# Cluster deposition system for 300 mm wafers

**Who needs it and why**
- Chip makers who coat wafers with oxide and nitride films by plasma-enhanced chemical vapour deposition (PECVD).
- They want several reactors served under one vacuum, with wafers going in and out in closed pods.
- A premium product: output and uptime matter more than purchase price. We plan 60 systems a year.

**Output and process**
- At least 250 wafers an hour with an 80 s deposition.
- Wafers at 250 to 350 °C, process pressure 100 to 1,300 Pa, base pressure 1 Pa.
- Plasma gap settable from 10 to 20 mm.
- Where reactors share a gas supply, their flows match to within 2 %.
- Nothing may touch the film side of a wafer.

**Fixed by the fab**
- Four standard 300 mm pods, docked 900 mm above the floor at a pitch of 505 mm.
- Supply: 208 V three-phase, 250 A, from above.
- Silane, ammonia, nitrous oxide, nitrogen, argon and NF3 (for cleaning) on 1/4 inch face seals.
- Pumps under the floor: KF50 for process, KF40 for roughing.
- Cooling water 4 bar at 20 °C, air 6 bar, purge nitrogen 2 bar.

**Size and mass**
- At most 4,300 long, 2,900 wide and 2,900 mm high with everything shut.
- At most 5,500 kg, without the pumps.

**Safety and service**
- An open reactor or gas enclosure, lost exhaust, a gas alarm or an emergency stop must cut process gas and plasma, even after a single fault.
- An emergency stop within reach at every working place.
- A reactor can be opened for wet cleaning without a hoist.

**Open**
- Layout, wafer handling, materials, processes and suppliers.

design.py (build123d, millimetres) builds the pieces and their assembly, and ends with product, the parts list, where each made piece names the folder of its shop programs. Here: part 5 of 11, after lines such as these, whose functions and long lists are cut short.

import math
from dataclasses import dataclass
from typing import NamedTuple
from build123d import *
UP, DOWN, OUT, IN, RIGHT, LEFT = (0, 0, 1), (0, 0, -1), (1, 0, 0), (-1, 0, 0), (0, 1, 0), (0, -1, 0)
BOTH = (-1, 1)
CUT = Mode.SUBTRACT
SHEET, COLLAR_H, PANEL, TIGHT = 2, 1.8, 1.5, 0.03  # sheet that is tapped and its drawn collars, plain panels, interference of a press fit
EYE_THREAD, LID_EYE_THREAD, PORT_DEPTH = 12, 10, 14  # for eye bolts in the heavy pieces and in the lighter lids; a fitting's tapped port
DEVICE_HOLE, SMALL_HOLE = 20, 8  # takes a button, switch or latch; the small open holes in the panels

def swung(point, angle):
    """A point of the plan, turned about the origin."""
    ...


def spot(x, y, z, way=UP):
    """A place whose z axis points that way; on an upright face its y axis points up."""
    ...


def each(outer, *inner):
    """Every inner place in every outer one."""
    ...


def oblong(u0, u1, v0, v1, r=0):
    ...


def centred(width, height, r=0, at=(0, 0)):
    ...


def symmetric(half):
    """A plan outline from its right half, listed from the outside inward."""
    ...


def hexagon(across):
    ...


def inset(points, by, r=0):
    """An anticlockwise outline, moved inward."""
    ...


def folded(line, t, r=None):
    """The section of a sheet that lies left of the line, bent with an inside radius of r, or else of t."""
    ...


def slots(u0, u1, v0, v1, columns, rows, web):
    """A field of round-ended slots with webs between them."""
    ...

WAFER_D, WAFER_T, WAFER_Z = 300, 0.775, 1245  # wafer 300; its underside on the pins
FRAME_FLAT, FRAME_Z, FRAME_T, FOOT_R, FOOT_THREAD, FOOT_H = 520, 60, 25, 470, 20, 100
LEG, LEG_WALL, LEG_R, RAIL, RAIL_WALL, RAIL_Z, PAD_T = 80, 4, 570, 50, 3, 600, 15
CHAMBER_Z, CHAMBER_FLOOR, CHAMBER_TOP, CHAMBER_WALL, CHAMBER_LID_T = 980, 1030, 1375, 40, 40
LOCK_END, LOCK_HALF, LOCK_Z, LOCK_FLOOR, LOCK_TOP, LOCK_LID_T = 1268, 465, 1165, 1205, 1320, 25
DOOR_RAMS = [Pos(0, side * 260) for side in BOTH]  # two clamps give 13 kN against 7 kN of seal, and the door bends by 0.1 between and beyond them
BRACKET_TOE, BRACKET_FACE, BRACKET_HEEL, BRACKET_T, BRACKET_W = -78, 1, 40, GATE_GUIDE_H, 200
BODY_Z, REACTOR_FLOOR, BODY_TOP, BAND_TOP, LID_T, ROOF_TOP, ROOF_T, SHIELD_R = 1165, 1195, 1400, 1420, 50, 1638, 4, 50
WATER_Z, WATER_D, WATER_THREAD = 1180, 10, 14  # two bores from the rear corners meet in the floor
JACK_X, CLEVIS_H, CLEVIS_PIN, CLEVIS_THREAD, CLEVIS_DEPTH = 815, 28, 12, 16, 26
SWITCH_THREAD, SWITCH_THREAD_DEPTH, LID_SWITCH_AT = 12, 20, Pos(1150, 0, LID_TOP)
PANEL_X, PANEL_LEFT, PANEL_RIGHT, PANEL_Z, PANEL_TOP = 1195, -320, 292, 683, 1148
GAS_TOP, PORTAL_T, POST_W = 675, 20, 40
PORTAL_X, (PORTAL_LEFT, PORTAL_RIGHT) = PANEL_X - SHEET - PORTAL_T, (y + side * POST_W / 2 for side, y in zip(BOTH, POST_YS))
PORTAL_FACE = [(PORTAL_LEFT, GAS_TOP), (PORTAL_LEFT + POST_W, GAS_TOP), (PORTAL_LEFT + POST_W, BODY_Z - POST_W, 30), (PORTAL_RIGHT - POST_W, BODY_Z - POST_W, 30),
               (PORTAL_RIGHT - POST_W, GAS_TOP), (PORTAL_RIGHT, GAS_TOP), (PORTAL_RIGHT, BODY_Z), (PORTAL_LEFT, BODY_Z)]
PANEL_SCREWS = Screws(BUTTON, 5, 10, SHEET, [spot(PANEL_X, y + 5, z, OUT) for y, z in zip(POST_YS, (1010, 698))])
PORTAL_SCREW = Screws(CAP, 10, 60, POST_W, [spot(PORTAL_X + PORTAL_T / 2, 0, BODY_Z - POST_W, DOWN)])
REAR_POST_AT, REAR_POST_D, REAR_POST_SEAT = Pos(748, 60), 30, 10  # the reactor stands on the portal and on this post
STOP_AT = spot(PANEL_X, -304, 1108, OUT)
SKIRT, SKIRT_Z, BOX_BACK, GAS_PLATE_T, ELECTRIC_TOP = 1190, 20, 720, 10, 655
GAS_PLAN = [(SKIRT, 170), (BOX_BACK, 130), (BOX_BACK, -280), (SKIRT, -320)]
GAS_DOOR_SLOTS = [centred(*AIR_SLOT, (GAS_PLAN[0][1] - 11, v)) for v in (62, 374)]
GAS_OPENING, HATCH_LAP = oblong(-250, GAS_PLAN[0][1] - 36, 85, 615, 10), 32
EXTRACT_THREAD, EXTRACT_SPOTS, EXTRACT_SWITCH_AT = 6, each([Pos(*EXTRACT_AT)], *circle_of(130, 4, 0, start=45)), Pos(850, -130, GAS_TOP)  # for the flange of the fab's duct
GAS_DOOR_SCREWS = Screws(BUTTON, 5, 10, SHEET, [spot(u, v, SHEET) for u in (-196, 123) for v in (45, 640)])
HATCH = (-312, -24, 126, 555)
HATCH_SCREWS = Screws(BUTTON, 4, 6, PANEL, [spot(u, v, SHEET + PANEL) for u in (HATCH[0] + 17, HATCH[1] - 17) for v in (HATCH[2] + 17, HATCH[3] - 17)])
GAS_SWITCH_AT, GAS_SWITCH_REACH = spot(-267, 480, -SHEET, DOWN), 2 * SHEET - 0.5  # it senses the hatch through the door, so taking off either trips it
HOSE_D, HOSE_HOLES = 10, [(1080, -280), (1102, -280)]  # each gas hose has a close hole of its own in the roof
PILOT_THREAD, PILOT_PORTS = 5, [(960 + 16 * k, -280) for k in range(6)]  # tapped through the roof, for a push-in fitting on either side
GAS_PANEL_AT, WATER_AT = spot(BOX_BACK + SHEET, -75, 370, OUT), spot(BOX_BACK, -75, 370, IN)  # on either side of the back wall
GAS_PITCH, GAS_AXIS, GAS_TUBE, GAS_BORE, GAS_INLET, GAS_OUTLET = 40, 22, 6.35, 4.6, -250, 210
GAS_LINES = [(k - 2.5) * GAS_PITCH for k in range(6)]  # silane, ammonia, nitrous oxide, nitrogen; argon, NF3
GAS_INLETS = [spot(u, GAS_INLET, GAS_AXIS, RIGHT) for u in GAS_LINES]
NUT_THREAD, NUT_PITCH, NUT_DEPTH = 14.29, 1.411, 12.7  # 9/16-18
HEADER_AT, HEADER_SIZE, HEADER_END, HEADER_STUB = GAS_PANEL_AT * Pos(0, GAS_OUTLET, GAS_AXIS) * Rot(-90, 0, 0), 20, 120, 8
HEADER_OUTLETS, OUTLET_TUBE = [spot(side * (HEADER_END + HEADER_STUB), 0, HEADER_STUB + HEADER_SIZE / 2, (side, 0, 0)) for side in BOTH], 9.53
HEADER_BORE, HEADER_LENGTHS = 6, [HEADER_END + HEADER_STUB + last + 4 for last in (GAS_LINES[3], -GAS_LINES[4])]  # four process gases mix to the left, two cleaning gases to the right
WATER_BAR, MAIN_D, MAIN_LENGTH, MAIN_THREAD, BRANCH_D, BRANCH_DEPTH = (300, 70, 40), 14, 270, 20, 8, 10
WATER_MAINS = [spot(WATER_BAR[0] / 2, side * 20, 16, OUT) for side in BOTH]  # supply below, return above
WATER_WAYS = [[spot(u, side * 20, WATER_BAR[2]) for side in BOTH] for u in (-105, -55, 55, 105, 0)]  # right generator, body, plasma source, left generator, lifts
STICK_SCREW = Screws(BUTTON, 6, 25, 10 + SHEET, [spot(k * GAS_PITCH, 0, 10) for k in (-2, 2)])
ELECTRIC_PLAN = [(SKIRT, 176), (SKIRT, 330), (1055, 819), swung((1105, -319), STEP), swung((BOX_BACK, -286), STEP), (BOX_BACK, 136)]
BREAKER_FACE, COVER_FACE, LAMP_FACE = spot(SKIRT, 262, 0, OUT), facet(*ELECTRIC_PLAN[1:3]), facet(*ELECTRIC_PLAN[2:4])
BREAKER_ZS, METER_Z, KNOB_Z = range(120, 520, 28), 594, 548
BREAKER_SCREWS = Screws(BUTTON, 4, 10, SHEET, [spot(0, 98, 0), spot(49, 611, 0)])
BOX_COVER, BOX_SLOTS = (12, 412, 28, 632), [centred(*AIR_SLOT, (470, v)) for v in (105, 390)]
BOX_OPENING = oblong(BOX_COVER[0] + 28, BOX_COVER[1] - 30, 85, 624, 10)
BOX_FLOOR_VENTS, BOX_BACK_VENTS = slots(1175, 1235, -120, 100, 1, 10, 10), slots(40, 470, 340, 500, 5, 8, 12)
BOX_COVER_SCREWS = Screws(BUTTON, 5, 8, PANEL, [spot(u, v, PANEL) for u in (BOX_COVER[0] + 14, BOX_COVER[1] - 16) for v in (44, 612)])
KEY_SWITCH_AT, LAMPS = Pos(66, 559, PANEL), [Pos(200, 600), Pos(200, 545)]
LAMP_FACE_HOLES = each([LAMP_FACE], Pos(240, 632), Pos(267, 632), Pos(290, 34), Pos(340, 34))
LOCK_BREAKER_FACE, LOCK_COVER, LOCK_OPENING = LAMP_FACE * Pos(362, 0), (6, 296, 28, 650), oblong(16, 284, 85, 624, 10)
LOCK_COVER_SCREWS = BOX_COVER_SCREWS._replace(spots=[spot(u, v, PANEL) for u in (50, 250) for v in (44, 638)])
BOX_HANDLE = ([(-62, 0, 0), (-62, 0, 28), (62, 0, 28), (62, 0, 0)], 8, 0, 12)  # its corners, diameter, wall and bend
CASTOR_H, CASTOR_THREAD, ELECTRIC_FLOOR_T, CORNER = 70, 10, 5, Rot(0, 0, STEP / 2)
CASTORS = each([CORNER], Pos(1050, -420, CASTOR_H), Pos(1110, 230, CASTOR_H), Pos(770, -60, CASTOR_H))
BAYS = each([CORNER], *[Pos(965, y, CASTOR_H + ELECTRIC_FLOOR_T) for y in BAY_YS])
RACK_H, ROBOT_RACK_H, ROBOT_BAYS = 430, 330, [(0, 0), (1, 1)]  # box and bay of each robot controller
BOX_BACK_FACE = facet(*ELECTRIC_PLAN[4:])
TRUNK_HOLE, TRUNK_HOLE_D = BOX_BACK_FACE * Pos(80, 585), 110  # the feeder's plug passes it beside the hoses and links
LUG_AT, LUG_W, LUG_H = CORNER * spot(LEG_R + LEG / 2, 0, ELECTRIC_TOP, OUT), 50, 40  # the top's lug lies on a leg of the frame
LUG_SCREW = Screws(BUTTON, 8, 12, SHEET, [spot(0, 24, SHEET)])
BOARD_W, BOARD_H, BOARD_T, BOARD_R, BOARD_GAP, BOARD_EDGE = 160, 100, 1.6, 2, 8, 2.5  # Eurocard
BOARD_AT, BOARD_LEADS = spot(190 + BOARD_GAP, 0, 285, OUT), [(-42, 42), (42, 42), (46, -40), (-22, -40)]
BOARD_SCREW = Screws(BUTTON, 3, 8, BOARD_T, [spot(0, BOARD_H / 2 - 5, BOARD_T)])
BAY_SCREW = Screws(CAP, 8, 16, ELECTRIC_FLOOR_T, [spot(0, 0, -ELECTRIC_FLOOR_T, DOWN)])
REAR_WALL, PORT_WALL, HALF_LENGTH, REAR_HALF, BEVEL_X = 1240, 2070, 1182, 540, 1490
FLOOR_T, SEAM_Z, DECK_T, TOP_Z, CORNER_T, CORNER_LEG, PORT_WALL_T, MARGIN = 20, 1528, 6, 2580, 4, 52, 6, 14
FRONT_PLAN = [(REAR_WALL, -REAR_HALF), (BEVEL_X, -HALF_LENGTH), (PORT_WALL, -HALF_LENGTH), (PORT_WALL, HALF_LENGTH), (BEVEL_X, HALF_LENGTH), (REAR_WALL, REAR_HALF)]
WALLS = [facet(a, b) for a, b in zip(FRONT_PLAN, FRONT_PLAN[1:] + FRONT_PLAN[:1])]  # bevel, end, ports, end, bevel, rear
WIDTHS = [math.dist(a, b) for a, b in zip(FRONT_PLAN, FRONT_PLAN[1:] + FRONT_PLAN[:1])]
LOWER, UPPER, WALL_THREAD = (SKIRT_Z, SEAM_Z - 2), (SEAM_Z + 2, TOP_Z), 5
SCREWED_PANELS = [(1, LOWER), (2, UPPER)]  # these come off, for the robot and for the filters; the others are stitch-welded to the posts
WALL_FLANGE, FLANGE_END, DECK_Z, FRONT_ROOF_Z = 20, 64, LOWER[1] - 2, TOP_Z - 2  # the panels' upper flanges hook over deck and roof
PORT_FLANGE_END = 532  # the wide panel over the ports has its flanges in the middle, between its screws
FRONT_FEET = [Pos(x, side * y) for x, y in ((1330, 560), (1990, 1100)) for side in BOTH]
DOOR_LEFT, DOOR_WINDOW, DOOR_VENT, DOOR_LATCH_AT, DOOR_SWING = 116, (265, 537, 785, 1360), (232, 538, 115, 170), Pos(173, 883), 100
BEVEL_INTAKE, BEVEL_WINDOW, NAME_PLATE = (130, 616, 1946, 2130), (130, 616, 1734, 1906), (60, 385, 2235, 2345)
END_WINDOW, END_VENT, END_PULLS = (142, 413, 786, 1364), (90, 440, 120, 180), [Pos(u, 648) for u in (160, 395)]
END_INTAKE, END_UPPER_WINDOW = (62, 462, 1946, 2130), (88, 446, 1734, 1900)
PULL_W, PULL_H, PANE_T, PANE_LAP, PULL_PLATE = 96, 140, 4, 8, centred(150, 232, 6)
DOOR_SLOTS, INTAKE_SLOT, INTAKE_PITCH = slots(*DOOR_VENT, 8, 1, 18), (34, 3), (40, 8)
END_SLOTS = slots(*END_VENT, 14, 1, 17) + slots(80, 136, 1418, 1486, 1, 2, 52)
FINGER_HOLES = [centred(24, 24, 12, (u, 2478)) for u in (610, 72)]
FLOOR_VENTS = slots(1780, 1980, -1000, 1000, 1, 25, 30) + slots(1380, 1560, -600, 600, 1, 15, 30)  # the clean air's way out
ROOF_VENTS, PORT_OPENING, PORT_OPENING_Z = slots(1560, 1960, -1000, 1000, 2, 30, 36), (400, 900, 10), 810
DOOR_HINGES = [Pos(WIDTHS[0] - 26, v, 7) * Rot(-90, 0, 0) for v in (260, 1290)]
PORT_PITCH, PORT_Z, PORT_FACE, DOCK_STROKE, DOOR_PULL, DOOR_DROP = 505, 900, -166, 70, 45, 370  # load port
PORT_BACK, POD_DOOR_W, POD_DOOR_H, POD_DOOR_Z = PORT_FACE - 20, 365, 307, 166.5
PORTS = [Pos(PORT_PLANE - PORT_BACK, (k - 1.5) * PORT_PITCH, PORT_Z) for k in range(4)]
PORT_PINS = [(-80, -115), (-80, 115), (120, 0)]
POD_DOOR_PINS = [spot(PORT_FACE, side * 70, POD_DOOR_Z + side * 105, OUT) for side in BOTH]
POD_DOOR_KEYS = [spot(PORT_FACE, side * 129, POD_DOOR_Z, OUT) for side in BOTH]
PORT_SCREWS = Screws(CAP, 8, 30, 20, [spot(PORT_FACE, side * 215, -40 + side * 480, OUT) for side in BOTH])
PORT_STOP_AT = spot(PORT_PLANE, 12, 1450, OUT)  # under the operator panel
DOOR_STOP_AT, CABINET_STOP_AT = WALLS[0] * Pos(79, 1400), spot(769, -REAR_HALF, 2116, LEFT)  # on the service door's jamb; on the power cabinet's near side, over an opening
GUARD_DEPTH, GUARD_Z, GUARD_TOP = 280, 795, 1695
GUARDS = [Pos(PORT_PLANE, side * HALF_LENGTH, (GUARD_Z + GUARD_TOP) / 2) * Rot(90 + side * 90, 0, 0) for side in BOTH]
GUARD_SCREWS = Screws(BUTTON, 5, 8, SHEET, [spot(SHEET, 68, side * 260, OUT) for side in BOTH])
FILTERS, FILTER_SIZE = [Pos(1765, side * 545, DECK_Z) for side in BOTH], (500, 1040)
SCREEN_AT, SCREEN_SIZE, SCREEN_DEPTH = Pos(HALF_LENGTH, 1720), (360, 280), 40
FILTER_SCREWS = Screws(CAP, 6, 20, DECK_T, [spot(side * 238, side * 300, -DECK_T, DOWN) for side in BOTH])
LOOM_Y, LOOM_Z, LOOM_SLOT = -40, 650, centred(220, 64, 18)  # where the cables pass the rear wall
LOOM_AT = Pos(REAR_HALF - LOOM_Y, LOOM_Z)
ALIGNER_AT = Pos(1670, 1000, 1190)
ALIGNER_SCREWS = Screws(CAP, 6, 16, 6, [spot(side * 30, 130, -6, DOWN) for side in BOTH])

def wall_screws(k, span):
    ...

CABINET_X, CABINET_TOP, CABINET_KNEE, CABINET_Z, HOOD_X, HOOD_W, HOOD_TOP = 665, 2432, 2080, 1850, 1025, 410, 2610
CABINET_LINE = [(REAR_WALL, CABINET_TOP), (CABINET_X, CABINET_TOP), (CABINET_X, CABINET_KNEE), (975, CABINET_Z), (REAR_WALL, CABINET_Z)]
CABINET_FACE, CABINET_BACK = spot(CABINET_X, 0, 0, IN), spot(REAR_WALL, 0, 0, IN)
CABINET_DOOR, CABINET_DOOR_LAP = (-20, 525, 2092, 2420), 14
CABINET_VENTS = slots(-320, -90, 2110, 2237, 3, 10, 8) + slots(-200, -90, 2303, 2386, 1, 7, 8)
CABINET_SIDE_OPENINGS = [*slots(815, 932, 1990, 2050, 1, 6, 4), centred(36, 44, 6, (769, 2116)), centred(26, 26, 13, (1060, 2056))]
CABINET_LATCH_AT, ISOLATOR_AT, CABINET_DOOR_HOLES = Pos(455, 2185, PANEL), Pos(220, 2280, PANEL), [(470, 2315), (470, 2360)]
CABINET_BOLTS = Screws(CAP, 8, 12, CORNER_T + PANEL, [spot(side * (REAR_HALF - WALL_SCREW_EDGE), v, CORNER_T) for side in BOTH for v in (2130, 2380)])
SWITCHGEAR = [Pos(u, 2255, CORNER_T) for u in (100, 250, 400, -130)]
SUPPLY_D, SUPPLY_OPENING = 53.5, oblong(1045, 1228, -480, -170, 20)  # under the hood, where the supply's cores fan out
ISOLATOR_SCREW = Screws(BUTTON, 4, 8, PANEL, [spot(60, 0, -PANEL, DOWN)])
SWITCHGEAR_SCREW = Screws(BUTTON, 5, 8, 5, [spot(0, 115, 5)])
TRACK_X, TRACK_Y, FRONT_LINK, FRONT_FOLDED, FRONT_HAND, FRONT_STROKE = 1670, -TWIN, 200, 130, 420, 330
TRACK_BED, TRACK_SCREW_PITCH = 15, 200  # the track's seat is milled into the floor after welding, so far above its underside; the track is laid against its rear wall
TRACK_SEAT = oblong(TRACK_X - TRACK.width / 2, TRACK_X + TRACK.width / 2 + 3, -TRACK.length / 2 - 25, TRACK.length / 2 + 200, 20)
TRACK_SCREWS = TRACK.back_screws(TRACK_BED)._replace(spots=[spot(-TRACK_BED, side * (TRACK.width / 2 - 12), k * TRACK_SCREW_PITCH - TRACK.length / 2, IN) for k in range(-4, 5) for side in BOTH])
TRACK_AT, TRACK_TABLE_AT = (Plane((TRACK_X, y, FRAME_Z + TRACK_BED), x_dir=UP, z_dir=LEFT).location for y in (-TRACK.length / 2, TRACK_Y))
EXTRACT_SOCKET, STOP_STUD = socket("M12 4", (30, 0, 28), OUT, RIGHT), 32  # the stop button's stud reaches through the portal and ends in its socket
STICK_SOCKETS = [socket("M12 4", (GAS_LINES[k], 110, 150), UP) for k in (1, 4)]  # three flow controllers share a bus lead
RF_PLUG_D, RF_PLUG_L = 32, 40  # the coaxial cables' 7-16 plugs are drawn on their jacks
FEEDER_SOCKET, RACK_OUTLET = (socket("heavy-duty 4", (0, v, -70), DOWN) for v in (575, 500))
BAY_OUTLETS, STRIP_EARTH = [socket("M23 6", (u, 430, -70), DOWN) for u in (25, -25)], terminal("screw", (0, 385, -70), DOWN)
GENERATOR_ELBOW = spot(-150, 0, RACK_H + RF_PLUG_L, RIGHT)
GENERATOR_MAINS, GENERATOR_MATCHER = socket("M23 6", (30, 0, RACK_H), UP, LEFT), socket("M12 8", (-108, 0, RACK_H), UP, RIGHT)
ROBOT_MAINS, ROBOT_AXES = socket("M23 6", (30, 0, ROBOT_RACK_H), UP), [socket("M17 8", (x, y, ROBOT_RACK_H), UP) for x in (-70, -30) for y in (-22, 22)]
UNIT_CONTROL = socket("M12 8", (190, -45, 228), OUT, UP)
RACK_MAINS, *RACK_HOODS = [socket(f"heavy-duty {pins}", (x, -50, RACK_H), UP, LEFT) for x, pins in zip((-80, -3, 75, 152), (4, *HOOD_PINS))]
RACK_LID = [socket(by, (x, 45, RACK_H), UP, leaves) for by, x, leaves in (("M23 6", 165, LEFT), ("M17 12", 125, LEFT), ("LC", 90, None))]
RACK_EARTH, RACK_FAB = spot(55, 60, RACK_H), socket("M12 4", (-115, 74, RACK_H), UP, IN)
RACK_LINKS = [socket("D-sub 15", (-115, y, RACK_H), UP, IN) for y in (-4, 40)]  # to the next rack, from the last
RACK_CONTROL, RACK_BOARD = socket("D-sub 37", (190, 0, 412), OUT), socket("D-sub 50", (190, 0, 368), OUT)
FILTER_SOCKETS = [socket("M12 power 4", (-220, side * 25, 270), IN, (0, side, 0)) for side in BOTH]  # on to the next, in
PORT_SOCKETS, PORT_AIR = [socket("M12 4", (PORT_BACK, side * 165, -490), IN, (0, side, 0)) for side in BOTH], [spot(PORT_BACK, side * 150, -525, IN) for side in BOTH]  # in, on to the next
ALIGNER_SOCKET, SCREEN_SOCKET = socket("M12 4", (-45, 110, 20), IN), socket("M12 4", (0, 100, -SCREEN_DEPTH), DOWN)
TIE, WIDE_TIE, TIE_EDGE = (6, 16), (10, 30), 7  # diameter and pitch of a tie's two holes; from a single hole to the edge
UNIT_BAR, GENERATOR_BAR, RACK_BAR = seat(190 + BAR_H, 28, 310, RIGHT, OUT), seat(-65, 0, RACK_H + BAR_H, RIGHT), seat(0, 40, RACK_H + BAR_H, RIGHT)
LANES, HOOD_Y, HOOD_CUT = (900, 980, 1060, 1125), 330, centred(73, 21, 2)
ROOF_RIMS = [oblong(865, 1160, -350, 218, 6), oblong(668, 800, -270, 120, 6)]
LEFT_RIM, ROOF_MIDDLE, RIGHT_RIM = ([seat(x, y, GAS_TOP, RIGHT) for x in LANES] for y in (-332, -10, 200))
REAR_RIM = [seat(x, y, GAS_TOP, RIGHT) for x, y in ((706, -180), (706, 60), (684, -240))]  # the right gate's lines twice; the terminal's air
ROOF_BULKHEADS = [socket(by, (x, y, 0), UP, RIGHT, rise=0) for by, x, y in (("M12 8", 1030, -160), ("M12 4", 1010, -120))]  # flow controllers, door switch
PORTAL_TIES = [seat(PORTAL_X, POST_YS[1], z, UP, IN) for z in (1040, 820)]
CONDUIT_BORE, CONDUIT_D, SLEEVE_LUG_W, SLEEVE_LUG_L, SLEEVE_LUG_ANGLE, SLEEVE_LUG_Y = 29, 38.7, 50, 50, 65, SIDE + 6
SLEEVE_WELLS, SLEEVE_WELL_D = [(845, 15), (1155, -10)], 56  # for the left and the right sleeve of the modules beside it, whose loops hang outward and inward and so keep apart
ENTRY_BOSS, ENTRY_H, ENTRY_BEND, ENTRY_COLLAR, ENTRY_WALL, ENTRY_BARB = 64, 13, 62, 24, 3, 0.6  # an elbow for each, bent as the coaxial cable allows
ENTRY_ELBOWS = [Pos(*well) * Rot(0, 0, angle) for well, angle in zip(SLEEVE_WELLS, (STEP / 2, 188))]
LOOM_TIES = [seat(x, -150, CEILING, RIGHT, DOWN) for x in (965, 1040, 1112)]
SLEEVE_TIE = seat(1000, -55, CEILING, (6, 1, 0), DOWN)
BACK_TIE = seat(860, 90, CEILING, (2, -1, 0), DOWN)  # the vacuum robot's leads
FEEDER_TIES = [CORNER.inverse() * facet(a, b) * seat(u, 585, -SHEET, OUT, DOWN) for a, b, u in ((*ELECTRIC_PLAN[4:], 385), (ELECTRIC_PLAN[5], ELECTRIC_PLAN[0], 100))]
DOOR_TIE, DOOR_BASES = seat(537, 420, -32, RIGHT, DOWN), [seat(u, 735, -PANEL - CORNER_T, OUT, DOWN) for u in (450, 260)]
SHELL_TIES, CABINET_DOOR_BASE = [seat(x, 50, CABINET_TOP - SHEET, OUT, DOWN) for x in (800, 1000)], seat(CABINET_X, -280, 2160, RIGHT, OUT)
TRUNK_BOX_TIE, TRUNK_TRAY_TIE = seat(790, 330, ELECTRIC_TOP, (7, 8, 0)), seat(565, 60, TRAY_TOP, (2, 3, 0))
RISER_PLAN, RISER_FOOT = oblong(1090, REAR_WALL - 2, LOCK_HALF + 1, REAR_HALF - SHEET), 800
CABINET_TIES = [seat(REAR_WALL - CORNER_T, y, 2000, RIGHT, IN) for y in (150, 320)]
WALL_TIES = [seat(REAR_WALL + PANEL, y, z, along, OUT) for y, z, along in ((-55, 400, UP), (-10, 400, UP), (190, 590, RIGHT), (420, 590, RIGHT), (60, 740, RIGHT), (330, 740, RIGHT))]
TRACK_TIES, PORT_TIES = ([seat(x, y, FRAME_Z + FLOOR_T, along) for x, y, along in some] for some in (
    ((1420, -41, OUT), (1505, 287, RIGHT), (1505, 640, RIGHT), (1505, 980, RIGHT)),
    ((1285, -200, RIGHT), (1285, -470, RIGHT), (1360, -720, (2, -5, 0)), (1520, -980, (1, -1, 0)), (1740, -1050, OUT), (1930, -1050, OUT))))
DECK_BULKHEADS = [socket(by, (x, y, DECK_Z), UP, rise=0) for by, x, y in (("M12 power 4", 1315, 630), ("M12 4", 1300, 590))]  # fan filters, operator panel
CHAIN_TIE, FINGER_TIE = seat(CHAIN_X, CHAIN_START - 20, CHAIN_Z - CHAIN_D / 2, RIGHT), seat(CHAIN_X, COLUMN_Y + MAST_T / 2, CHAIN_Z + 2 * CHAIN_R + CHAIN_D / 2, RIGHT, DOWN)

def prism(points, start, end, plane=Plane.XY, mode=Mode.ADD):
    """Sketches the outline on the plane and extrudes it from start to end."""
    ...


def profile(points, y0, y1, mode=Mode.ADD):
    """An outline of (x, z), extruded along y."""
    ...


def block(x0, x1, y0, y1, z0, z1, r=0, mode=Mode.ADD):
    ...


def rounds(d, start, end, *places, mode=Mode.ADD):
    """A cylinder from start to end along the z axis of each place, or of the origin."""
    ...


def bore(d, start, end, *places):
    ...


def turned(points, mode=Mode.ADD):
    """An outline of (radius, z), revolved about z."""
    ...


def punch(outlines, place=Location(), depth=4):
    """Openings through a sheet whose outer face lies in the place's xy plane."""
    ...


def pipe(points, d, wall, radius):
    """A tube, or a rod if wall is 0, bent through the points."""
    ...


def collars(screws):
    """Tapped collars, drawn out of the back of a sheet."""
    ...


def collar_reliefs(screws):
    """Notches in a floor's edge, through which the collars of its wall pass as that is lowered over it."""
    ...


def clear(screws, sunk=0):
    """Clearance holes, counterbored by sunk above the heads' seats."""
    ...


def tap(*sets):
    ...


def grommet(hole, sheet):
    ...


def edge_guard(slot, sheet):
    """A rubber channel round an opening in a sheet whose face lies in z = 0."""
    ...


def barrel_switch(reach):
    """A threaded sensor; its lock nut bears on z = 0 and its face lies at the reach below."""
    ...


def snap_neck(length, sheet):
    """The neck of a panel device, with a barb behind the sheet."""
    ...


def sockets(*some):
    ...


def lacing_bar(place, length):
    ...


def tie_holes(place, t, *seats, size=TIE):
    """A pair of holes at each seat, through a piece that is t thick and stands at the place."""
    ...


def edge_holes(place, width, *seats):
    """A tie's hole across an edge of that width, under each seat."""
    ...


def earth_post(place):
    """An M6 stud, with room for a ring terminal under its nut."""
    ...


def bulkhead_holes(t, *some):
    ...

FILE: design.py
def make_gas_box_roof():
    with BuildPart() as roof:
        prism([(PANEL_X, GAS_PLAN[0][1], 3), *GAS_PLAN[1:3], (PANEL_X, GAS_PLAN[3][1], 3)], -GAS_PLATE_T, 0)
        for rim in ROOF_RIMS:
            prism(rim, -GAS_PLATE_T, 0)
        bore(CLEVIS_THREAD, -GAS_PLATE_T, 0, (JACK_X, 0))
        bore(SWITCH_THREAD, -GAS_PLATE_T, 0, Pos(0, 0, -GAS_TOP) * EXTRACT_SWITCH_AT)
        bore(HOSE_D + 0.5, -GAS_PLATE_T, 0, *HOSE_HOLES)
        bore(PILOT_THREAD, -GAS_PLATE_T, 0, *PILOT_PORTS)
        bulkhead_holes(GAS_PLATE_T, *ROOF_BULKHEADS)
        tie_holes(Pos(0, 0, GAS_TOP), GAS_PLATE_T, LEFT_RIM[0], *LEFT_RIM[2:], *RIGHT_RIM, *REAR_RIM)
    return roof.part


def make_gas_box_door():
    left, right = GAS_PLAN[3][1], GAS_PLAN[0][1]
    with BuildPart() as door:
        block(left, right, SKIRT_Z, GAS_TOP - GAS_PLATE_T - 2, 0, SHEET, 3)
        punch([inset(oblong(*HATCH), HATCH_LAP, 10), *GAS_DOOR_SLOTS], Pos(0, 0, SHEET))
        clear(GAS_DOOR_SCREWS)
        tap(HATCH_SCREWS)
    return door.part


def make_gas_box_hatch():
    with BuildPart() as hatch:
        block(*HATCH, SHEET, SHEET + PANEL, 4)
        clear(HATCH_SCREWS)
    return hatch.part


def make_gas_stick():
    with BuildPart() as stick:
        block(-HEADER_END, HEADER_END, -212, 192, 0, 10, 3)
        for inlet in GAS_INLETS:
            u = inlet.position.X
            for v, d, high in ((-190, 28, 80), (-148, 36, 110), (-106, 26, 90), (-64, 30, 85), (160, 30, 85)):  # hand valve, regulator, filter, two air valves
                prism(centred(38, 38, at=(u, v)), 0, 36)
                rounds(d, 36, high, (u, v))
            block(u - 15, u + 15, 25, 130, 0, 150)  # flow controller
            prism(hexagon(19.05), -NUT_DEPTH, 7.9, Plane(inlet))  # face seal 1/4 female
        bore(NUT_THREAD, -NUT_DEPTH, 4.8, *GAS_INLETS)
        rounds(11.4, 0.4, 4.8, *GAS_INLETS)
        rounds(8.9, 4.8, 22, *GAS_INLETS)
        rounds(GAS_TUBE, 22, GAS_OUTLET - GAS_INLET, *GAS_INLETS)  # weld end 6.35
        with Locations(*each(GAS_INLETS, Pos(0, 0, 0.8))):
            Torus(7.85 / 2, 0.8)
        bore(GAS_BORE, 0, GAS_OUTLET - GAS_INLET, *GAS_INLETS)
        sockets(*STICK_SOCKETS)
        clear(STICK_SCREW)
    return stick.part


def make_gas_header():
    stubs, half = [(u, 0) for u in GAS_LINES], HEADER_SIZE / 2
    with BuildPart() as header:
        block(-HEADER_END, HEADER_END, -half, half, HEADER_STUB, HEADER_STUB + HEADER_SIZE)
        rounds(GAS_TUBE, 0, HEADER_STUB, *stubs)  # weld end 6.35
        rounds(OUTLET_TUBE, -HEADER_STUB, 0, *HEADER_OUTLETS)  # weld end 9.53
        bore(GAS_BORE, 0, HEADER_STUB + half, *stubs)
        for outlet, length in zip(HEADER_OUTLETS, HEADER_LENGTHS):
            bore(HEADER_BORE, -length, 0, outlet)
    return header.part


def make_water_manifold():
    length, width, thick = WATER_BAR
    with BuildPart() as manifold:
        prism(centred(length, width), 0, thick)
        bore(MAIN_D, -MAIN_LENGTH, 0, *WATER_MAINS)
        bore(MAIN_THREAD, -PORT_DEPTH - 2, 0, *WATER_MAINS)
        for ports in WATER_WAYS:
            bore(BRANCH_D, WATER_MAINS[0].position.Z - thick, 0, *ports)
            bore(WATER_THREAD, -BRANCH_DEPTH, 0, *ports)
        tap(STICK_SCREW.on(GAS_PANEL_AT).within(WATER_AT))
    return manifold.part


def make_gas_door_switch():
    return barrel_switch(GAS_SWITCH_REACH)


def make_extract_switch():
    with BuildPart() as switch:
        rounds(SWITCH_THREAD, -GAS_PLATE_T, 0)
        prism(hexagon(17), 0, 10)
        rounds(60, 10, 45)
        bore(4, -GAS_PLATE_T, 10)
        sockets(EXTRACT_SOCKET)
    return switch.part


def make_lid_switch():
    return barrel_switch(LID_T - 1)


def make_module_portal():
    with BuildPart() as portal:
        prism(PORTAL_FACE, PORTAL_X, PORTAL_X + PORTAL_T, Plane.YZ)
        bore(PANEL_SCREWS.d, -SHEET - PORTAL_T, 0, *PANEL_SCREWS.spots)
        bore(SWITCH_THREAD, -SHEET - PORTAL_T, 0, STOP_AT)
        clear(PORTAL_SCREW)
        edge_holes(Pos(), POST_W, *PORTAL_TIES)
    return portal.part


def make_rear_post():
    with BuildPart() as post:
        rounds(REAR_POST_D, 0, BODY_Z + REAR_POST_SEAT - GAS_TOP)
    return post.part

# ---------------------------------------------------------------- electric box

def make_electric_box_floor():
    with BuildPart() as floor:
        prism(inset(ELECTRIC_PLAN, SHEET, 6), CASTOR_H, CASTOR_H + ELECTRIC_FLOOR_T)
        collar_reliefs(BOX_COVER_SCREWS.on(COVER_FACE))
        collar_reliefs(LOCK_COVER_SCREWS.on(LAMP_FACE))
        bore(CASTOR_THREAD, 0, ELECTRIC_FLOOR_T, *CASTORS)
        punch(BOX_FLOOR_VENTS, CORNER * Pos(0, 0, CASTOR_H + ELECTRIC_FLOOR_T), ELECTRIC_FLOOR_T)
        clear(BAY_SCREW.on(*BAYS))
    return floor.part


def breaker_windows(more):
    return ([centred(96 + more, 36 + more, 2, (-7, METER_Z))] + [centred(26 + more, 26 + more, 13 + more / 2, (u, KNOB_Z)) for u in (-17, 23)]
            + [centred(w + more, h + more, at=(8 + u, v)) for v in BREAKER_ZS for u, w, h in ((-30, 10, 12), (0, 24, 20), (30, 10, 12))])


def box_skirt(breakers, cover, opening, screws):
    prism(folded(ELECTRIC_PLAN[:4], SHEET), SKIRT_Z, ELECTRIC_TOP - SHEET)
    punch(breaker_windows(1), breakers)
    punch([opening], cover)
    punch(BOX_SLOTS, COVER_FACE)
    clear(BREAKER_SCREWS.on(breakers))
    collars(screws.on(cover))


def make_electric_box_skirt():
    with BuildPart() as skirt:
        box_skirt(BREAKER_FACE, COVER_FACE, BOX_OPENING, BOX_COVER_SCREWS)
        bore(DEVICE_HOLE, -SHEET, 0, *each([LAMP_FACE], *LAMPS))
        bore(SMALL_HOLE, -SHEET, 0, *LAMP_FACE_HOLES)
    return skirt.part


def make_lock_box_skirt():
    with BuildPart() as skirt:
        box_skirt(LOCK_BREAKER_FACE, LAMP_FACE, LOCK_OPENING, LOCK_COVER_SCREWS)
    return skirt.part


def make_electric_box_back():
    ends = [Vector(ELECTRIC_PLAN[a]) + (Vector(ELECTRIC_PLAN[b]) - Vector(ELECTRIC_PLAN[a])).normalized() * (SHEET + 0.01) for a, b in ((3, 4), (0, 5))]
    with BuildPart() as back:
        prism(folded([tuple(ends[0]), *ELECTRIC_PLAN[4:], tuple(ends[1])], SHEET), CASTOR_H, ELECTRIC_TOP - SHEET)
        punch(BOX_BACK_VENTS, BOX_BACK_FACE)
        bore(TRUNK_HOLE_D, -SHEET, 0, TRUNK_HOLE)
        tie_holes(CORNER.inverse(), SHEET, *FEEDER_TIES)
    return back.part


def make_electric_box_top():
    leg = LEG_R + LEG / 2
    with BuildPart() as top:
        prism(inset(ELECTRIC_PLAN, 0, 4), -SHEET, 0)
        prism(folded([(leg, LUG_H), (leg, -SHEET), (BOX_BACK + 20, -SHEET)], SHEET), -LUG_W / 2, LUG_W / 2, Plane(CORNER * Plane.XZ.location))
        bore(SLEEVE_WELL_D, -SHEET, 0, *[CORNER * Pos(*well) for well in SLEEVE_WELLS])
        for x in LANES[:3]:
            punch([HOOD_CUT], Pos(x, HOOD_Y))
        tie_holes(CORNER.inverse() * Pos(0, 0, ELECTRIC_TOP), SHEET, *LOOM_TIES, SLEEVE_TIE, BACK_TIE)
        tie_holes(Pos(0, 0, ELECTRIC_TOP), SHEET, TRUNK_BOX_TIE, size=WIDE_TIE)
        clear(LUG_SCREW.on(Pos(0, 0, -ELECTRIC_TOP) * LUG_AT))
    return top.part


def make_box_grommet():
    return grommet(TRUNK_HOLE_D, SHEET)


def entry_elbow():
    """Eight sprung fingers snap it into the top, and the sleeve's end is pushed into its collar."""
    r, inner, boss, root = SLEEVE_WELL_D / 2, CONDUIT_D / 2, ENTRY_BOSS / 2, ENTRY_H - ENTRY_WALL
    with BuildPart() as elbow:
        turned([(inner, 0), (inner, ENTRY_H), (boss, ENTRY_H, 2), (boss, 0), (r + 1, 0), (r + 1, root), (r, root), (r, -SHEET), (r + ENTRY_BARB, -SHEET), (r - ENTRY_BARB, -8),
                (r - 1.6, -8), (r - 1.6, root), (inner + 4, root), (inner + 4, 0)])
        for k in range(8):
            prism(oblong(r - 3, r + 0.9, -1, 1), -8, root, Plane(Rot(0, 0, 45 * k)), CUT)
        with BuildLine(Plane.XZ):
            bend = JernArc((0, ENTRY_H), (0, 1), ENTRY_BEND, -90)
            PolarLine(bend @ 1, ENTRY_COLLAR, 0)
        with BuildSketch(Plane.XY.offset(ENTRY_H)):
            Circle(inner + ENTRY_WALL)
            Circle(inner, mode=CUT)
        sweep()
    return elbow.part


def make_sleeve_entry():
    elbow, (left, right) = entry_elbow(), map(Vector, SLEEVE_WELLS)
    with BuildPart() as entry:
        add([place * elbow for place in ENTRY_ELBOWS])
        prism(centred((right - left).length - ENTRY_BOSS + 4, 16), 0, ENTRY_H - ENTRY_WALL, Plane((left + right) / 2, x_dir=right - left, z_dir=UP))  # a bar keeps both from turning
    return entry.part


def box_cover(size, screws):
    with BuildPart() as cover:
        block(*size, 0, PANEL, 4)
        bore(DEVICE_HOLE, -PANEL, 0, KEY_SWITCH_AT)
        clear(screws)
    return cover.part


def make_electric_box_cover():
    return box_cover(BOX_COVER, BOX_COVER_SCREWS)


def make_lock_box_cover():
    return box_cover(LOCK_COVER, LOCK_COVER_SCREWS)


def make_box_handle():
    with BuildPart() as handle:
        pipe(*BOX_HANDLE)
    return handle.part


def make_castor():
    with BuildPart() as castor:
        rounds(CASTOR_THREAD, 0, 12)
        rounds(44, -14, 0)
        profile([(-20, -14), (8, 20 - CASTOR_H, 6), (26, 20 - CASTOR_H, 6), (20, -14)], -16, 16)
        rounds(50, -11, 11, spot(16, 0, 25 - CASTOR_H, RIGHT))
    return castor.part


def make_breaker_strip():
    with BuildPart() as strip:
        block(-58, 56, 90, 620, -70, -SHEET, 3)
        for window in breaker_windows(0):
            prism(window, -SHEET, 3)
        sockets(FEEDER_SOCKET, RACK_OUTLET, *BAY_OUTLETS)
        tap(BREAKER_SCREWS)
    return strip.part


def make_push_button():
    with BuildPart() as button:
        turned([(0, 0), (13, 0), (13, 5), (12, 6), (9, 6), (9, 9), (0, 9)])
        snap_neck(25, SHEET)
    return button.part


def make_key_switch():
    with BuildPart() as switch:
        turned([(0, 0), (15, 0), (13, 7), (0, 7)])
        snap_neck(25, PANEL)
        block(-1, 1, -6, 6, 2, 7, mode=CUT)
    return switch.part


def rack_unit(width, height, *plugs):
    face = spot(190, 0, 0, OUT)
    with BuildPart() as case:
        block(-190, 190, -width / 2, width / 2, 0, height, 4)
        punch(slots(15 - width / 2, width / 2 - 15, 30, height / 2, 1, 8, 10) + [centred(width - 40, 40, 2, (0, height - 60))], face, 3)
        sockets(*plugs)
        tap(BAY_SCREW)
    return case.part


def make_rf_generator():
    jack = Pos(GENERATOR_ELBOW.position)
    with BuildPart() as generator:
        add(rack_unit(133, RACK_H, GENERATOR_MAINS, GENERATOR_MATCHER, UNIT_CONTROL))
        rounds(24, -RF_PLUG_L, 0, jack)  # 7-16 jack
        rounds(RF_PLUG_D, 16 - RF_PLUG_L, 14, jack)
        rounds(20, 0, RF_PLUG_L, GENERATOR_ELBOW)
        lacing_bar(UNIT_BAR, 70)
        lacing_bar(GENERATOR_BAR, 90)
    return generator.part


def make_robot_controller():
    with BuildPart() as controller:
        add(rack_unit(133, ROBOT_RACK_H, ROBOT_MAINS, *ROBOT_AXES, UNIT_CONTROL))
        lacing_bar(UNIT_BAR, 70)
    return controller.part


def make_module_controller():
    card, (w, h) = Plane(BOARD_AT), (BOARD_W / 2, BOARD_H / 2)
    with BuildPart() as rack:
        add(rack_unit(178, RACK_H, RACK_MAINS, *RACK_HOODS, *RACK_LID, *RACK_LINKS, RACK_FAB, RACK_CONTROL, RACK_BOARD))
        earth_post(RACK_EARTH)
        lacing_bar(RACK_BAR, 70)
        prism(oblong(-w - 4, w + 4, -h - 4, h), -BOARD_GAP, BOARD_T + 2, card)  # card guides
        prism(oblong(BOARD_EDGE - w, w - BOARD_EDGE, BOARD_EDGE - h, h), -BOARD_GAP, BOARD_T + 2, card, CUT)
        prism(oblong(-w - 0.2, w + 0.2, -h - 0.2, h), 0, BOARD_T + 0.3, card, CUT)
        rounds(7, -BOARD_GAP - BOARD_T, -BOARD_T, *BOARD_SCREW.on(BOARD_AT).spots)
        tap(BOARD_SCREW.on(BOARD_AT))
    return rack.part


def make_interlock_board():
    with BuildPart() as board:
        prism(centred(BOARD_W, BOARD_H, BOARD_R), 0, BOARD_T)
        bore(3.2, -BOARD_T, 0, *BOARD_SCREW.spots)
    return board.part


# ---------------------------------------------------------------- front end

def front_plate(z0, z1):
    prism(inset(FRONT_PLAN, PANEL + CORNER_T, 6), z0, z1)


def make_front_end_floor():
    with BuildPart() as floor:
        front_plate(0, FLOOR_T)
        bore(FOOT_THREAD, 0, FLOOR_T, *FRONT_FEET)
        punch(FLOOR_VENTS, Pos(0, 0, FLOOR_T), FLOOR_T)
        prism(TRACK_SEAT, TRACK_BED, FLOOR_T, mode=CUT)
        clear(TRACK_SCREWS.on(Pos(0, 0, -FRAME_Z) * TRACK_AT))
        tie_holes(Pos(0, 0, FRAME_Z), FLOOR_T, *TRACK_TIES, *PORT_TIES, CHAIN_TIE * Pos(0, 0, -PANEL))
    return floor.part


def make_filter_deck():
    with BuildPart() as deck:
        front_plate(DECK_Z - DECK_T, DECK_Z)
        for place in FILTERS:
            punch([inset(centred(*FILTER_SIZE), 25, 10)], place, DECK_T)
        bulkhead_holes(DECK_T, *DECK_BULKHEADS)
        clear(FILTER_SCREWS.on(*FILTERS))
    return deck.part


def make_front_end_roof():
    with BuildPart() as roof:
        front_plate(-CORNER_T, 0)
        punch(ROOF_VENTS)
    return roof.part


def corner_post(k):
    """The folded angle that stands at the start of wall k."""
    before, corner, after = [Vector(*inset(FRONT_PLAN, PANEL)[(k + step) % 6][:2]) for step in (-1, 0, 1)]
    ends = [tuple((p - corner).normalized() * CORNER_LEG) for p in (before, after)]
    here = Pos(corner)
    with BuildPart() as post:
        prism(folded([ends[0], (0, 0), ends[1]], CORNER_T), SKIRT_Z, TOP_Z)
        tap(*[SCREWS[name].within(here) for name in ("Lower wall screw", "Upper wall screw", "Cabinet bolt")])
    return post.part


def make_near_rear_post():
    return corner_post(0)


def make_near_bevel_post():
    return corner_post(1)


def make_near_port_post():
    return corner_post(2)


def make_far_port_post():
    return corner_post(3)


def make_far_bevel_post():
    return corner_post(4)


def make_far_rear_post():
    return corner_post(5)


def wall_panel(k, span, openings, free=FLANGE_END):
    (low, high), relief = span, 2 * PANEL + 1
    with BuildPart() as panel:
        block(MARGIN, WIDTHS[k] - MARGIN, low + relief, high - relief, -PANEL, 0, 2)
        prism(folded([(high, -WALL_FLANGE), (high, 0), (low, 0), (low, -WALL_FLANGE)], PANEL), free, WIDTHS[k] - free, Plane.YZ)
        punch(openings)
        if (k, span) in SCREWED_PANELS:
            clear(wall_screws(k, span))
    return panel.part


def make_upper_bevel_panel():
    return wall_panel(0, UPPER, [oblong(*BEVEL_INTAKE, 4), oblong(*BEVEL_WINDOW, 4), FINGER_HOLES[0]])


def make_upper_end_panel():
    return wall_panel(1, UPPER, [oblong(*END_INTAKE, 4), oblong(*END_UPPER_WINDOW, 4), FINGER_HOLES[1]])


def make_lower_end_panel():
    return wall_panel(1, LOWER, [oblong(*END_WINDOW, 4), *END_SLOTS, *[centred(PULL_W, PULL_H, 8, tuple(p.position)) for p in END_PULLS]])


def make_far_end_panel():
    return wall_panel(3, LOWER, [oblong(*END_WINDOW, 4), *END_SLOTS])


def make_lower_bevel_panel():
    return wall_panel(4, LOWER, DOOR_SLOTS)


def make_upper_port_panel():
    return wall_panel(2, UPPER, [centred(*SCREEN_SIZE, 4, tuple(SCREEN_AT.position))], PORT_FLANGE_END)


def make_lower_rear_panel():
    lock, (inner, outer) = LOCK_HALF + 2, (DOOR_RAMS[1].position.Y + side * (BRACKET_W / 2 + 2) for side in BOTH)
    half = [(LOCK_Z - 2, inner), (CHAMBER_Z - 2, inner), (CHAMBER_Z - 2, outer), (LOCK_Z - 2, outer), (LOCK_Z - 2, lock), (LOCK_TOP + 2, lock)]
    opening = [(REAR_HALF + y, z, 2) for z, y in symmetric(half)]
    with BuildPart() as panel:
        add(wall_panel(5, LOWER, [opening, [(*point(LOOM_AT, u, v)[:2], r) for u, v, r in LOOM_SLOT]]))
        tie_holes(WALLS[5], PANEL, *WALL_TIES)
    return panel.part


def make_upper_rear_panel():
    with BuildPart() as panel:
        add(wall_panel(5, UPPER, [centred(10, 10, 5, (REAR_HALF + p.position.X, p.position.Y)) for p in CABINET_BOLTS.spots]))
        tie_holes(WALLS[5], CORNER_T + PANEL, *CABINET_TIES, size=WIDE_TIE)
    return panel.part


def make_port_wall():
    with BuildPart() as wall:
        block(MARGIN, WIDTHS[2] - MARGIN, *LOWER, -PANEL, PORT_WALL_T - PANEL, 2)
        punch([centred(*PORT_OPENING, (HALF_LENGTH + p.position.Y, PORT_OPENING_Z)) for p in PORTS], Pos(0, 0, PORT_WALL_T), 2 * PORT_WALL_T)
        bore(SWITCH_THREAD, -PORT_WALL_T, 0, WALLS[2].inverse() * PORT_STOP_AT)
        tap(PORT_SCREWS.on(*PORTS).within(WALLS[2]), GUARD_SCREWS.on(*GUARDS).within(WALLS[2]))
    return wall.part


def make_door_jamb():
    with BuildPart() as jamb:
        profile(folded([(DOOR_LEFT + 22, -PANEL), (DOOR_LEFT - 2, -PANEL), (DOOR_LEFT - 10, 0), (MARGIN, 0)], PANEL), *LOWER)
        bore(SWITCH_THREAD + 0.5, -PANEL, 0, WALLS[0].inverse() * DOOR_STOP_AT)
    return jamb.part


def make_service_door():
    with BuildPart() as door:
        block(DOOR_LEFT, DOOR_HINGES[0].position.X - 2, LOWER[0] + 6, LOWER[1] - 2, -PANEL, 0, 3)
        punch([oblong(*DOOR_WINDOW, 4), *DOOR_SLOTS])
        bore(DEVICE_HOLE, -PANEL, 0, DOOR_LATCH_AT)
    return door.part


def make_door_frame():
    left, right = DOOR_LEFT + 28, WIDTHS[0] - CORNER_LEG - 8
    u, v, tip = DOOR_TIE.position
    with BuildPart() as frame:
        block(left, right, 200, SEAM_Z - 60, -PANEL - CORNER_T, -PANEL, 6)
        punch([inset(oblong(*DOOR_WINDOW), -PANE_LAP - 4, 8), oblong(left + 60, right - 80, 340, 700, 20), centred(30, 30, 15, tuple(DOOR_LATCH_AT.position))], Pos(0, 0, -PANEL))
        prism(folded([(right - 74, -PANEL), (u - CORNER_T / 2, -PANEL), (u - CORNER_T / 2, tip)], CORNER_T), -v - 20, -v + 20, Plane.XZ)  # the interlock's lead is tied to this tab
        edge_holes(Pos(), CORNER_T, DOOR_TIE)
    return frame.part


def make_wall_edge_guard():
    return edge_guard(LOOM_SLOT, PANEL)


def hinge_leaf(side, foot, z0, z1):
    rounds(12, z0, z1)
    prism([(0, -3), (side * 11, foot - 4), (side * 11, foot), (side * 2.5, foot), (0, 3)], z0, z1)


def make_fixed_hinge_leaf():
    with BuildPart() as leaf:
        hinge_leaf(1, 7 + PANEL, -40, -20)
        hinge_leaf(1, 7 + PANEL, 20, 40)
        prism([swung(p, DOOR_SWING) for p in ((0, -3.5), (-11.5, 2.7), (-11.5, 7), (-18, 7), (-18, 3), (-1.5, -5.7))], -40, 40)  # the stop
        prism([swung(p, DOOR_SWING) for p in ((2, -3.5), (-6.6, 1.5), (-8.6, -2.5), (0, -7))], -20, 20, mode=CUT)
        rounds(6, -20, 20)
    return leaf.part


def make_moving_hinge_leaf():
    with BuildPart() as leaf:
        hinge_leaf(-1, 7, -19.95, 19.95)
        bore(6.1, -20, 20)
    return leaf.part


def make_door_latch():
    with BuildPart() as latch:
        prism(centred(30, 136, 10), 0, 8)
        prism(centred(18, 90, 6, (0, -14)), 8, 14)
        snap_neck(16, PANEL)
    return latch.part


def make_panel_pull():
    with BuildPart() as pull:
        prism(centred(PULL_W, PULL_H, 8), -24, 0)
        prism(centred(PULL_W + 8, PULL_H + 8, 10), SHEET, SHEET + 2)
        prism(centred(PULL_W, PULL_H, 8), 0, SHEET)
        prism(centred(PULL_W - 4, PULL_H - 4, 6), -22, 4, mode=CUT)
        for side in BOTH:
            profile([(side * PULL_W / 2, -PANEL), (side * (PULL_W / 2 + 0.6), -PANEL), (side * PULL_W / 2, -8)], -20, 20)
    return pull.part


def make_pull_plate():
    with BuildPart() as plate:
        prism(PULL_PLATE, 0, SHEET)
        punch([centred(PULL_W + 2, PULL_H + 2, 9)], Pos(0, 0, SHEET))
    return plate.part


def pane(window):
    with BuildPart() as glass:
        prism(inset(oblong(*window), -PANE_LAP, 4), -PANEL - PANE_T, -PANEL)
    return glass.part


def make_door_window():
    return pane(DOOR_WINDOW)


def make_end_window():
    return pane(END_WINDOW)


def make_upper_bevel_window():
    return pane(BEVEL_WINDOW)


def make_upper_end_window():
    return pane(END_UPPER_WINDOW)


def intake(window):
    (u0, u1, v0, v1), (w, h), (du, dv) = window, INTAKE_SLOT, INTAKE_PITCH
    with BuildPart() as screen:
        prism(inset(oblong(*window), -PANE_LAP, 4), -2 * PANEL, -PANEL)
        punch([oblong(u, u + w, v, v + h) for u in range(u0 + 4, u1 - w, du) for v in range(v0 + 4, v1 - h, dv)])
    return screen.part


def make_bevel_intake():
    return intake(BEVEL_INTAKE)


def make_end_intake():
    return intake(END_INTAKE)


def make_name_plate():
    with BuildPart() as plate:
        block(*NAME_PLATE, 0, SHEET, 3)
    return plate.part


def make_guard_frame():
    half = (GUARD_TOP - GUARD_Z) / 2
    with BuildPart() as frame:
        prism(folded([(0, 84), (0, 0), (GUARD_DEPTH + 14, 0)], SHEET), -half, half)
        punch([oblong(18, GUARD_DEPTH, 16 - half, half - 16, 8)], spot(0, 0, 0, LEFT), SHEET)
        clear(GUARD_SCREWS)
    return frame.part


def make_guard_pane():
    half = (GUARD_TOP - GUARD_Z) / 2
    with BuildPart() as glass:
        profile(oblong(8, GUARD_DEPTH + 10, 5 - half, half - 5, 6), SHEET, SHEET + PANE_T)
    return glass.part


def make_operator_panel():
    case, edge = centred(*SCREEN_SIZE, 4), SCREEN_SIZE[0] / 2
    with BuildPart() as computer:
        prism(case, -SCREEN_DEPTH, 0)
        prism(inset(case, -14, 8), 0, 8)
        prism(inset(case, 26), 7, 8, mode=CUT)
        sockets(SCREEN_SOCKET)
        for side in BOTH:  # spring clips
            profile([(side * edge, -PANEL), (side * (edge + 0.8), -PANEL), (side * edge, -12)], -100, 100)
    return computer.part


def make_fan_filter():
    with BuildPart() as filter_unit:
        prism(centred(*FILTER_SIZE, 4), 0, 240)
        prism(inset(centred(*FILTER_SIZE), 26), 0, 8, mode=CUT)
        for side in BOTH:
            rounds(380, 240, 320, (0, side * 270))
            bore(260, 290, 320, (0, side * 270))
            rounds(110, 290, 330, (0, side * 270))
        block(-220, -100, -50, 50, 240, 300, 4)
        sockets(*FILTER_SOCKETS)
        tap(FILTER_SCREWS)
    return filter_unit.part


# ---------------------------------------------------------------- load ports, about the docked wafers' axis at the pins' feet

def make_load_port():
    with BuildPart() as port:
        block(PORT_BACK, PORT_FACE, -235, 235, -560, 480)
        prism(symmetric([(260, 180, 20), (205, 235, 20), (PORT_FACE, 235)]), -100, -22)
        block(PORT_FACE, -70, -195, 195, -545, -100)
        prism(centred(POD_DOOR_W + 6, POD_DOOR_H + 6, 12, (0, POD_DOOR_Z)), PORT_BACK, PORT_FACE, Plane.YZ, CUT)
        block(PORT_BACK, -90, -30.1, 30.1, -160 - DOOR_DROP, -105, mode=CUT)
        block(-100, 100 + DOCK_STROKE, -40.1, 40.1, -40, -22, mode=CUT)
        sockets(*PORT_SOCKETS)
        clear(PORT_SCREWS)
    return port.part


def make_dock_plate():
    with BuildPart() as plate:
        prism(symmetric([(170, 120, 20), (115, 175, 20), (-150, 175, 10)]), -22, 0)
        block(-100, 100, -40, 40, -39.9, -22)
        rounds(12, 0, 13, *PORT_PINS)
        chamfer(plate.edges().group_by(Axis.Z)[-1], 4.5)
    return plate.part


def make_door_carriage():
    with BuildPart() as carriage:
        block(PORT_BACK - 8, -90.1, -30, 30, -160, -105)
        bore(25.1, 0, 100, spot(PORT_BACK - 8, 0, -132, OUT))
    return carriage.part


def make_port_door():
    back = PORT_BACK - 10
    with BuildPart() as door:
        prism(centred(POD_DOOR_W, POD_DOOR_H, 10, (0, POD_DOOR_Z)), back, PORT_FACE, Plane.YZ)
        block(back - 12, back, -40, 40, -155, POD_DOOR_Z)
        rounds(25, 0, 95, spot(back, 0, -132, OUT))
        rounds(9, 0, 11, *POD_DOOR_PINS)
        rounds(5, 0, 8, *POD_DOOR_KEYS)
        for key in POD_DOOR_KEYS:
            prism(centred(4, 13, 1), 5, 9, Plane(key))
    return door.part

def make_pod():
    with BuildPart() as pod:
        prism(symmetric([(175, 195, 110), (PORT_FACE + 0.5, 195)]), 2, 328)
        prism(symmetric([(168, 175, 105), (PORT_FACE, 175)]), 24, 312, mode=CUT)
        prism(centred(POD_DOOR_W + 1, POD_DOOR_H + 1, 10, (0, POD_DOOR_Z)), PORT_FACE, PORT_FACE + 14, Plane.YZ, CUT)
        with Locations(*[(-20, side * 158, 43 + 10 * slot) for side in BOTH for slot in range(25)]):
            Box(130, 36, 2)
        rounds(80, 328, 338)
        prism(centred(142, 142, 8), 338, 344)
        for x, y in PORT_PINS:
            prism([(-13, 1.5), (13, 1.5), (0, 14.5)], -30, 15, Plane(spot(x, y, 0, (x, y, 0))), CUT)
    return pod.part


def make_pod_door():
    with BuildPart() as door:
        prism(centred(POD_DOOR_W, POD_DOOR_H, 10, (0, POD_DOOR_Z)), PORT_FACE, PORT_FACE + 14, Plane.YZ)
        bore(9.1, 0, 12, *POD_DOOR_PINS)
        bore(15, 5, 10, *POD_DOOR_KEYS)
        for key in POD_DOOR_KEYS:
            prism(centred(5.3, 14), 0, 5, Plane(key), CUT)
    return door.part


def make_aligner_shelf():
    with BuildPart() as shelf:
        block(BEVEL_X + 10 - TRACK_X, PORT_WALL - 10 - TRACK_X, 90, HALF_LENGTH - PANEL - CORNER_T - ALIGNER_AT.position.Y, -6, 0, 3)
        block(-30, 275, 168, 200, -6, 0, 3, CUT)  # clears the window
        clear(ALIGNER_SCREWS)
    return shelf.part


def make_aligner():
    with BuildPart() as aligner:
        block(-45, 45, -30, 172, 0, 40, 10)
        prism([(156, 40), (172, 40), (172, 95), (130, 95), (130, 75), (156, 75)], -20, 20, Plane.YZ)  # notch sensor
        bore(16.1, 15, 40)
        sockets(ALIGNER_SOCKET)
        tap(ALIGNER_SCREWS)
    return aligner.part


def make_aligner_chuck():
    top = WAFER_Z - ALIGNER_AT.position.Z
    with BuildPart() as chuck:
        rounds(16, 15, top)
        rounds(40, top - 5, top)
        bore(32, top - 0.5, top)
    return chuck.part


# ---------------------------------------------------------------- power cabinet

def make_cabinet_shell():
    with BuildPart() as shell:
        profile(folded(CABINET_LINE, SHEET), SHEET - REAR_HALF, REAR_HALF - SHEET)
        punch([inset(oblong(*CABINET_DOOR), CABINET_DOOR_LAP, 8), *CABINET_VENTS], CABINET_FACE)
        punch([SUPPLY_OPENING], Pos(0, 0, CABINET_TOP))
        tie_holes(Pos(), SHEET, *SHELL_TIES)
        punch([oblong(RISER_PLAN[0][0] + SHEET, REAR_WALL - 2 * SHEET, RISER_PLAN[0][1] + SHEET, REAR_HALF + 10, SHEET)], Pos(0, 0, CABINET_Z + SHEET))
    return shell.part


def make_cabinet_side():
    with BuildPart() as side:
        prism([(x, z, 4) for x, z in CABINET_LINE], -SHEET, 0)
        punch(CABINET_SIDE_OPENINGS)
    return side.part


def make_cabinet_back():
    with BuildPart() as back:
        block(SHEET - REAR_HALF, REAR_HALF - SHEET, CABINET_Z + SHEET, CABINET_TOP - SHEET, 0, CORNER_T)
        clear(CABINET_BOLTS)
        tap(SWITCHGEAR_SCREW.on(*SWITCHGEAR))
        tie_holes(CABINET_BACK, CORNER_T, *CABINET_TIES, size=WIDE_TIE)
    return back.part


def make_cabinet_door():
    with BuildPart() as door:
        block(*CABINET_DOOR, 0, PANEL, 4)
        bore(DEVICE_HOLE, -PANEL, 0, CABINET_LATCH_AT, ISOLATOR_AT)
        bore(SMALL_HOLE, 0, PANEL, *CABINET_DOOR_HOLES)
        clear(ISOLATOR_SCREW.on(ISOLATOR_AT))
    return door.part
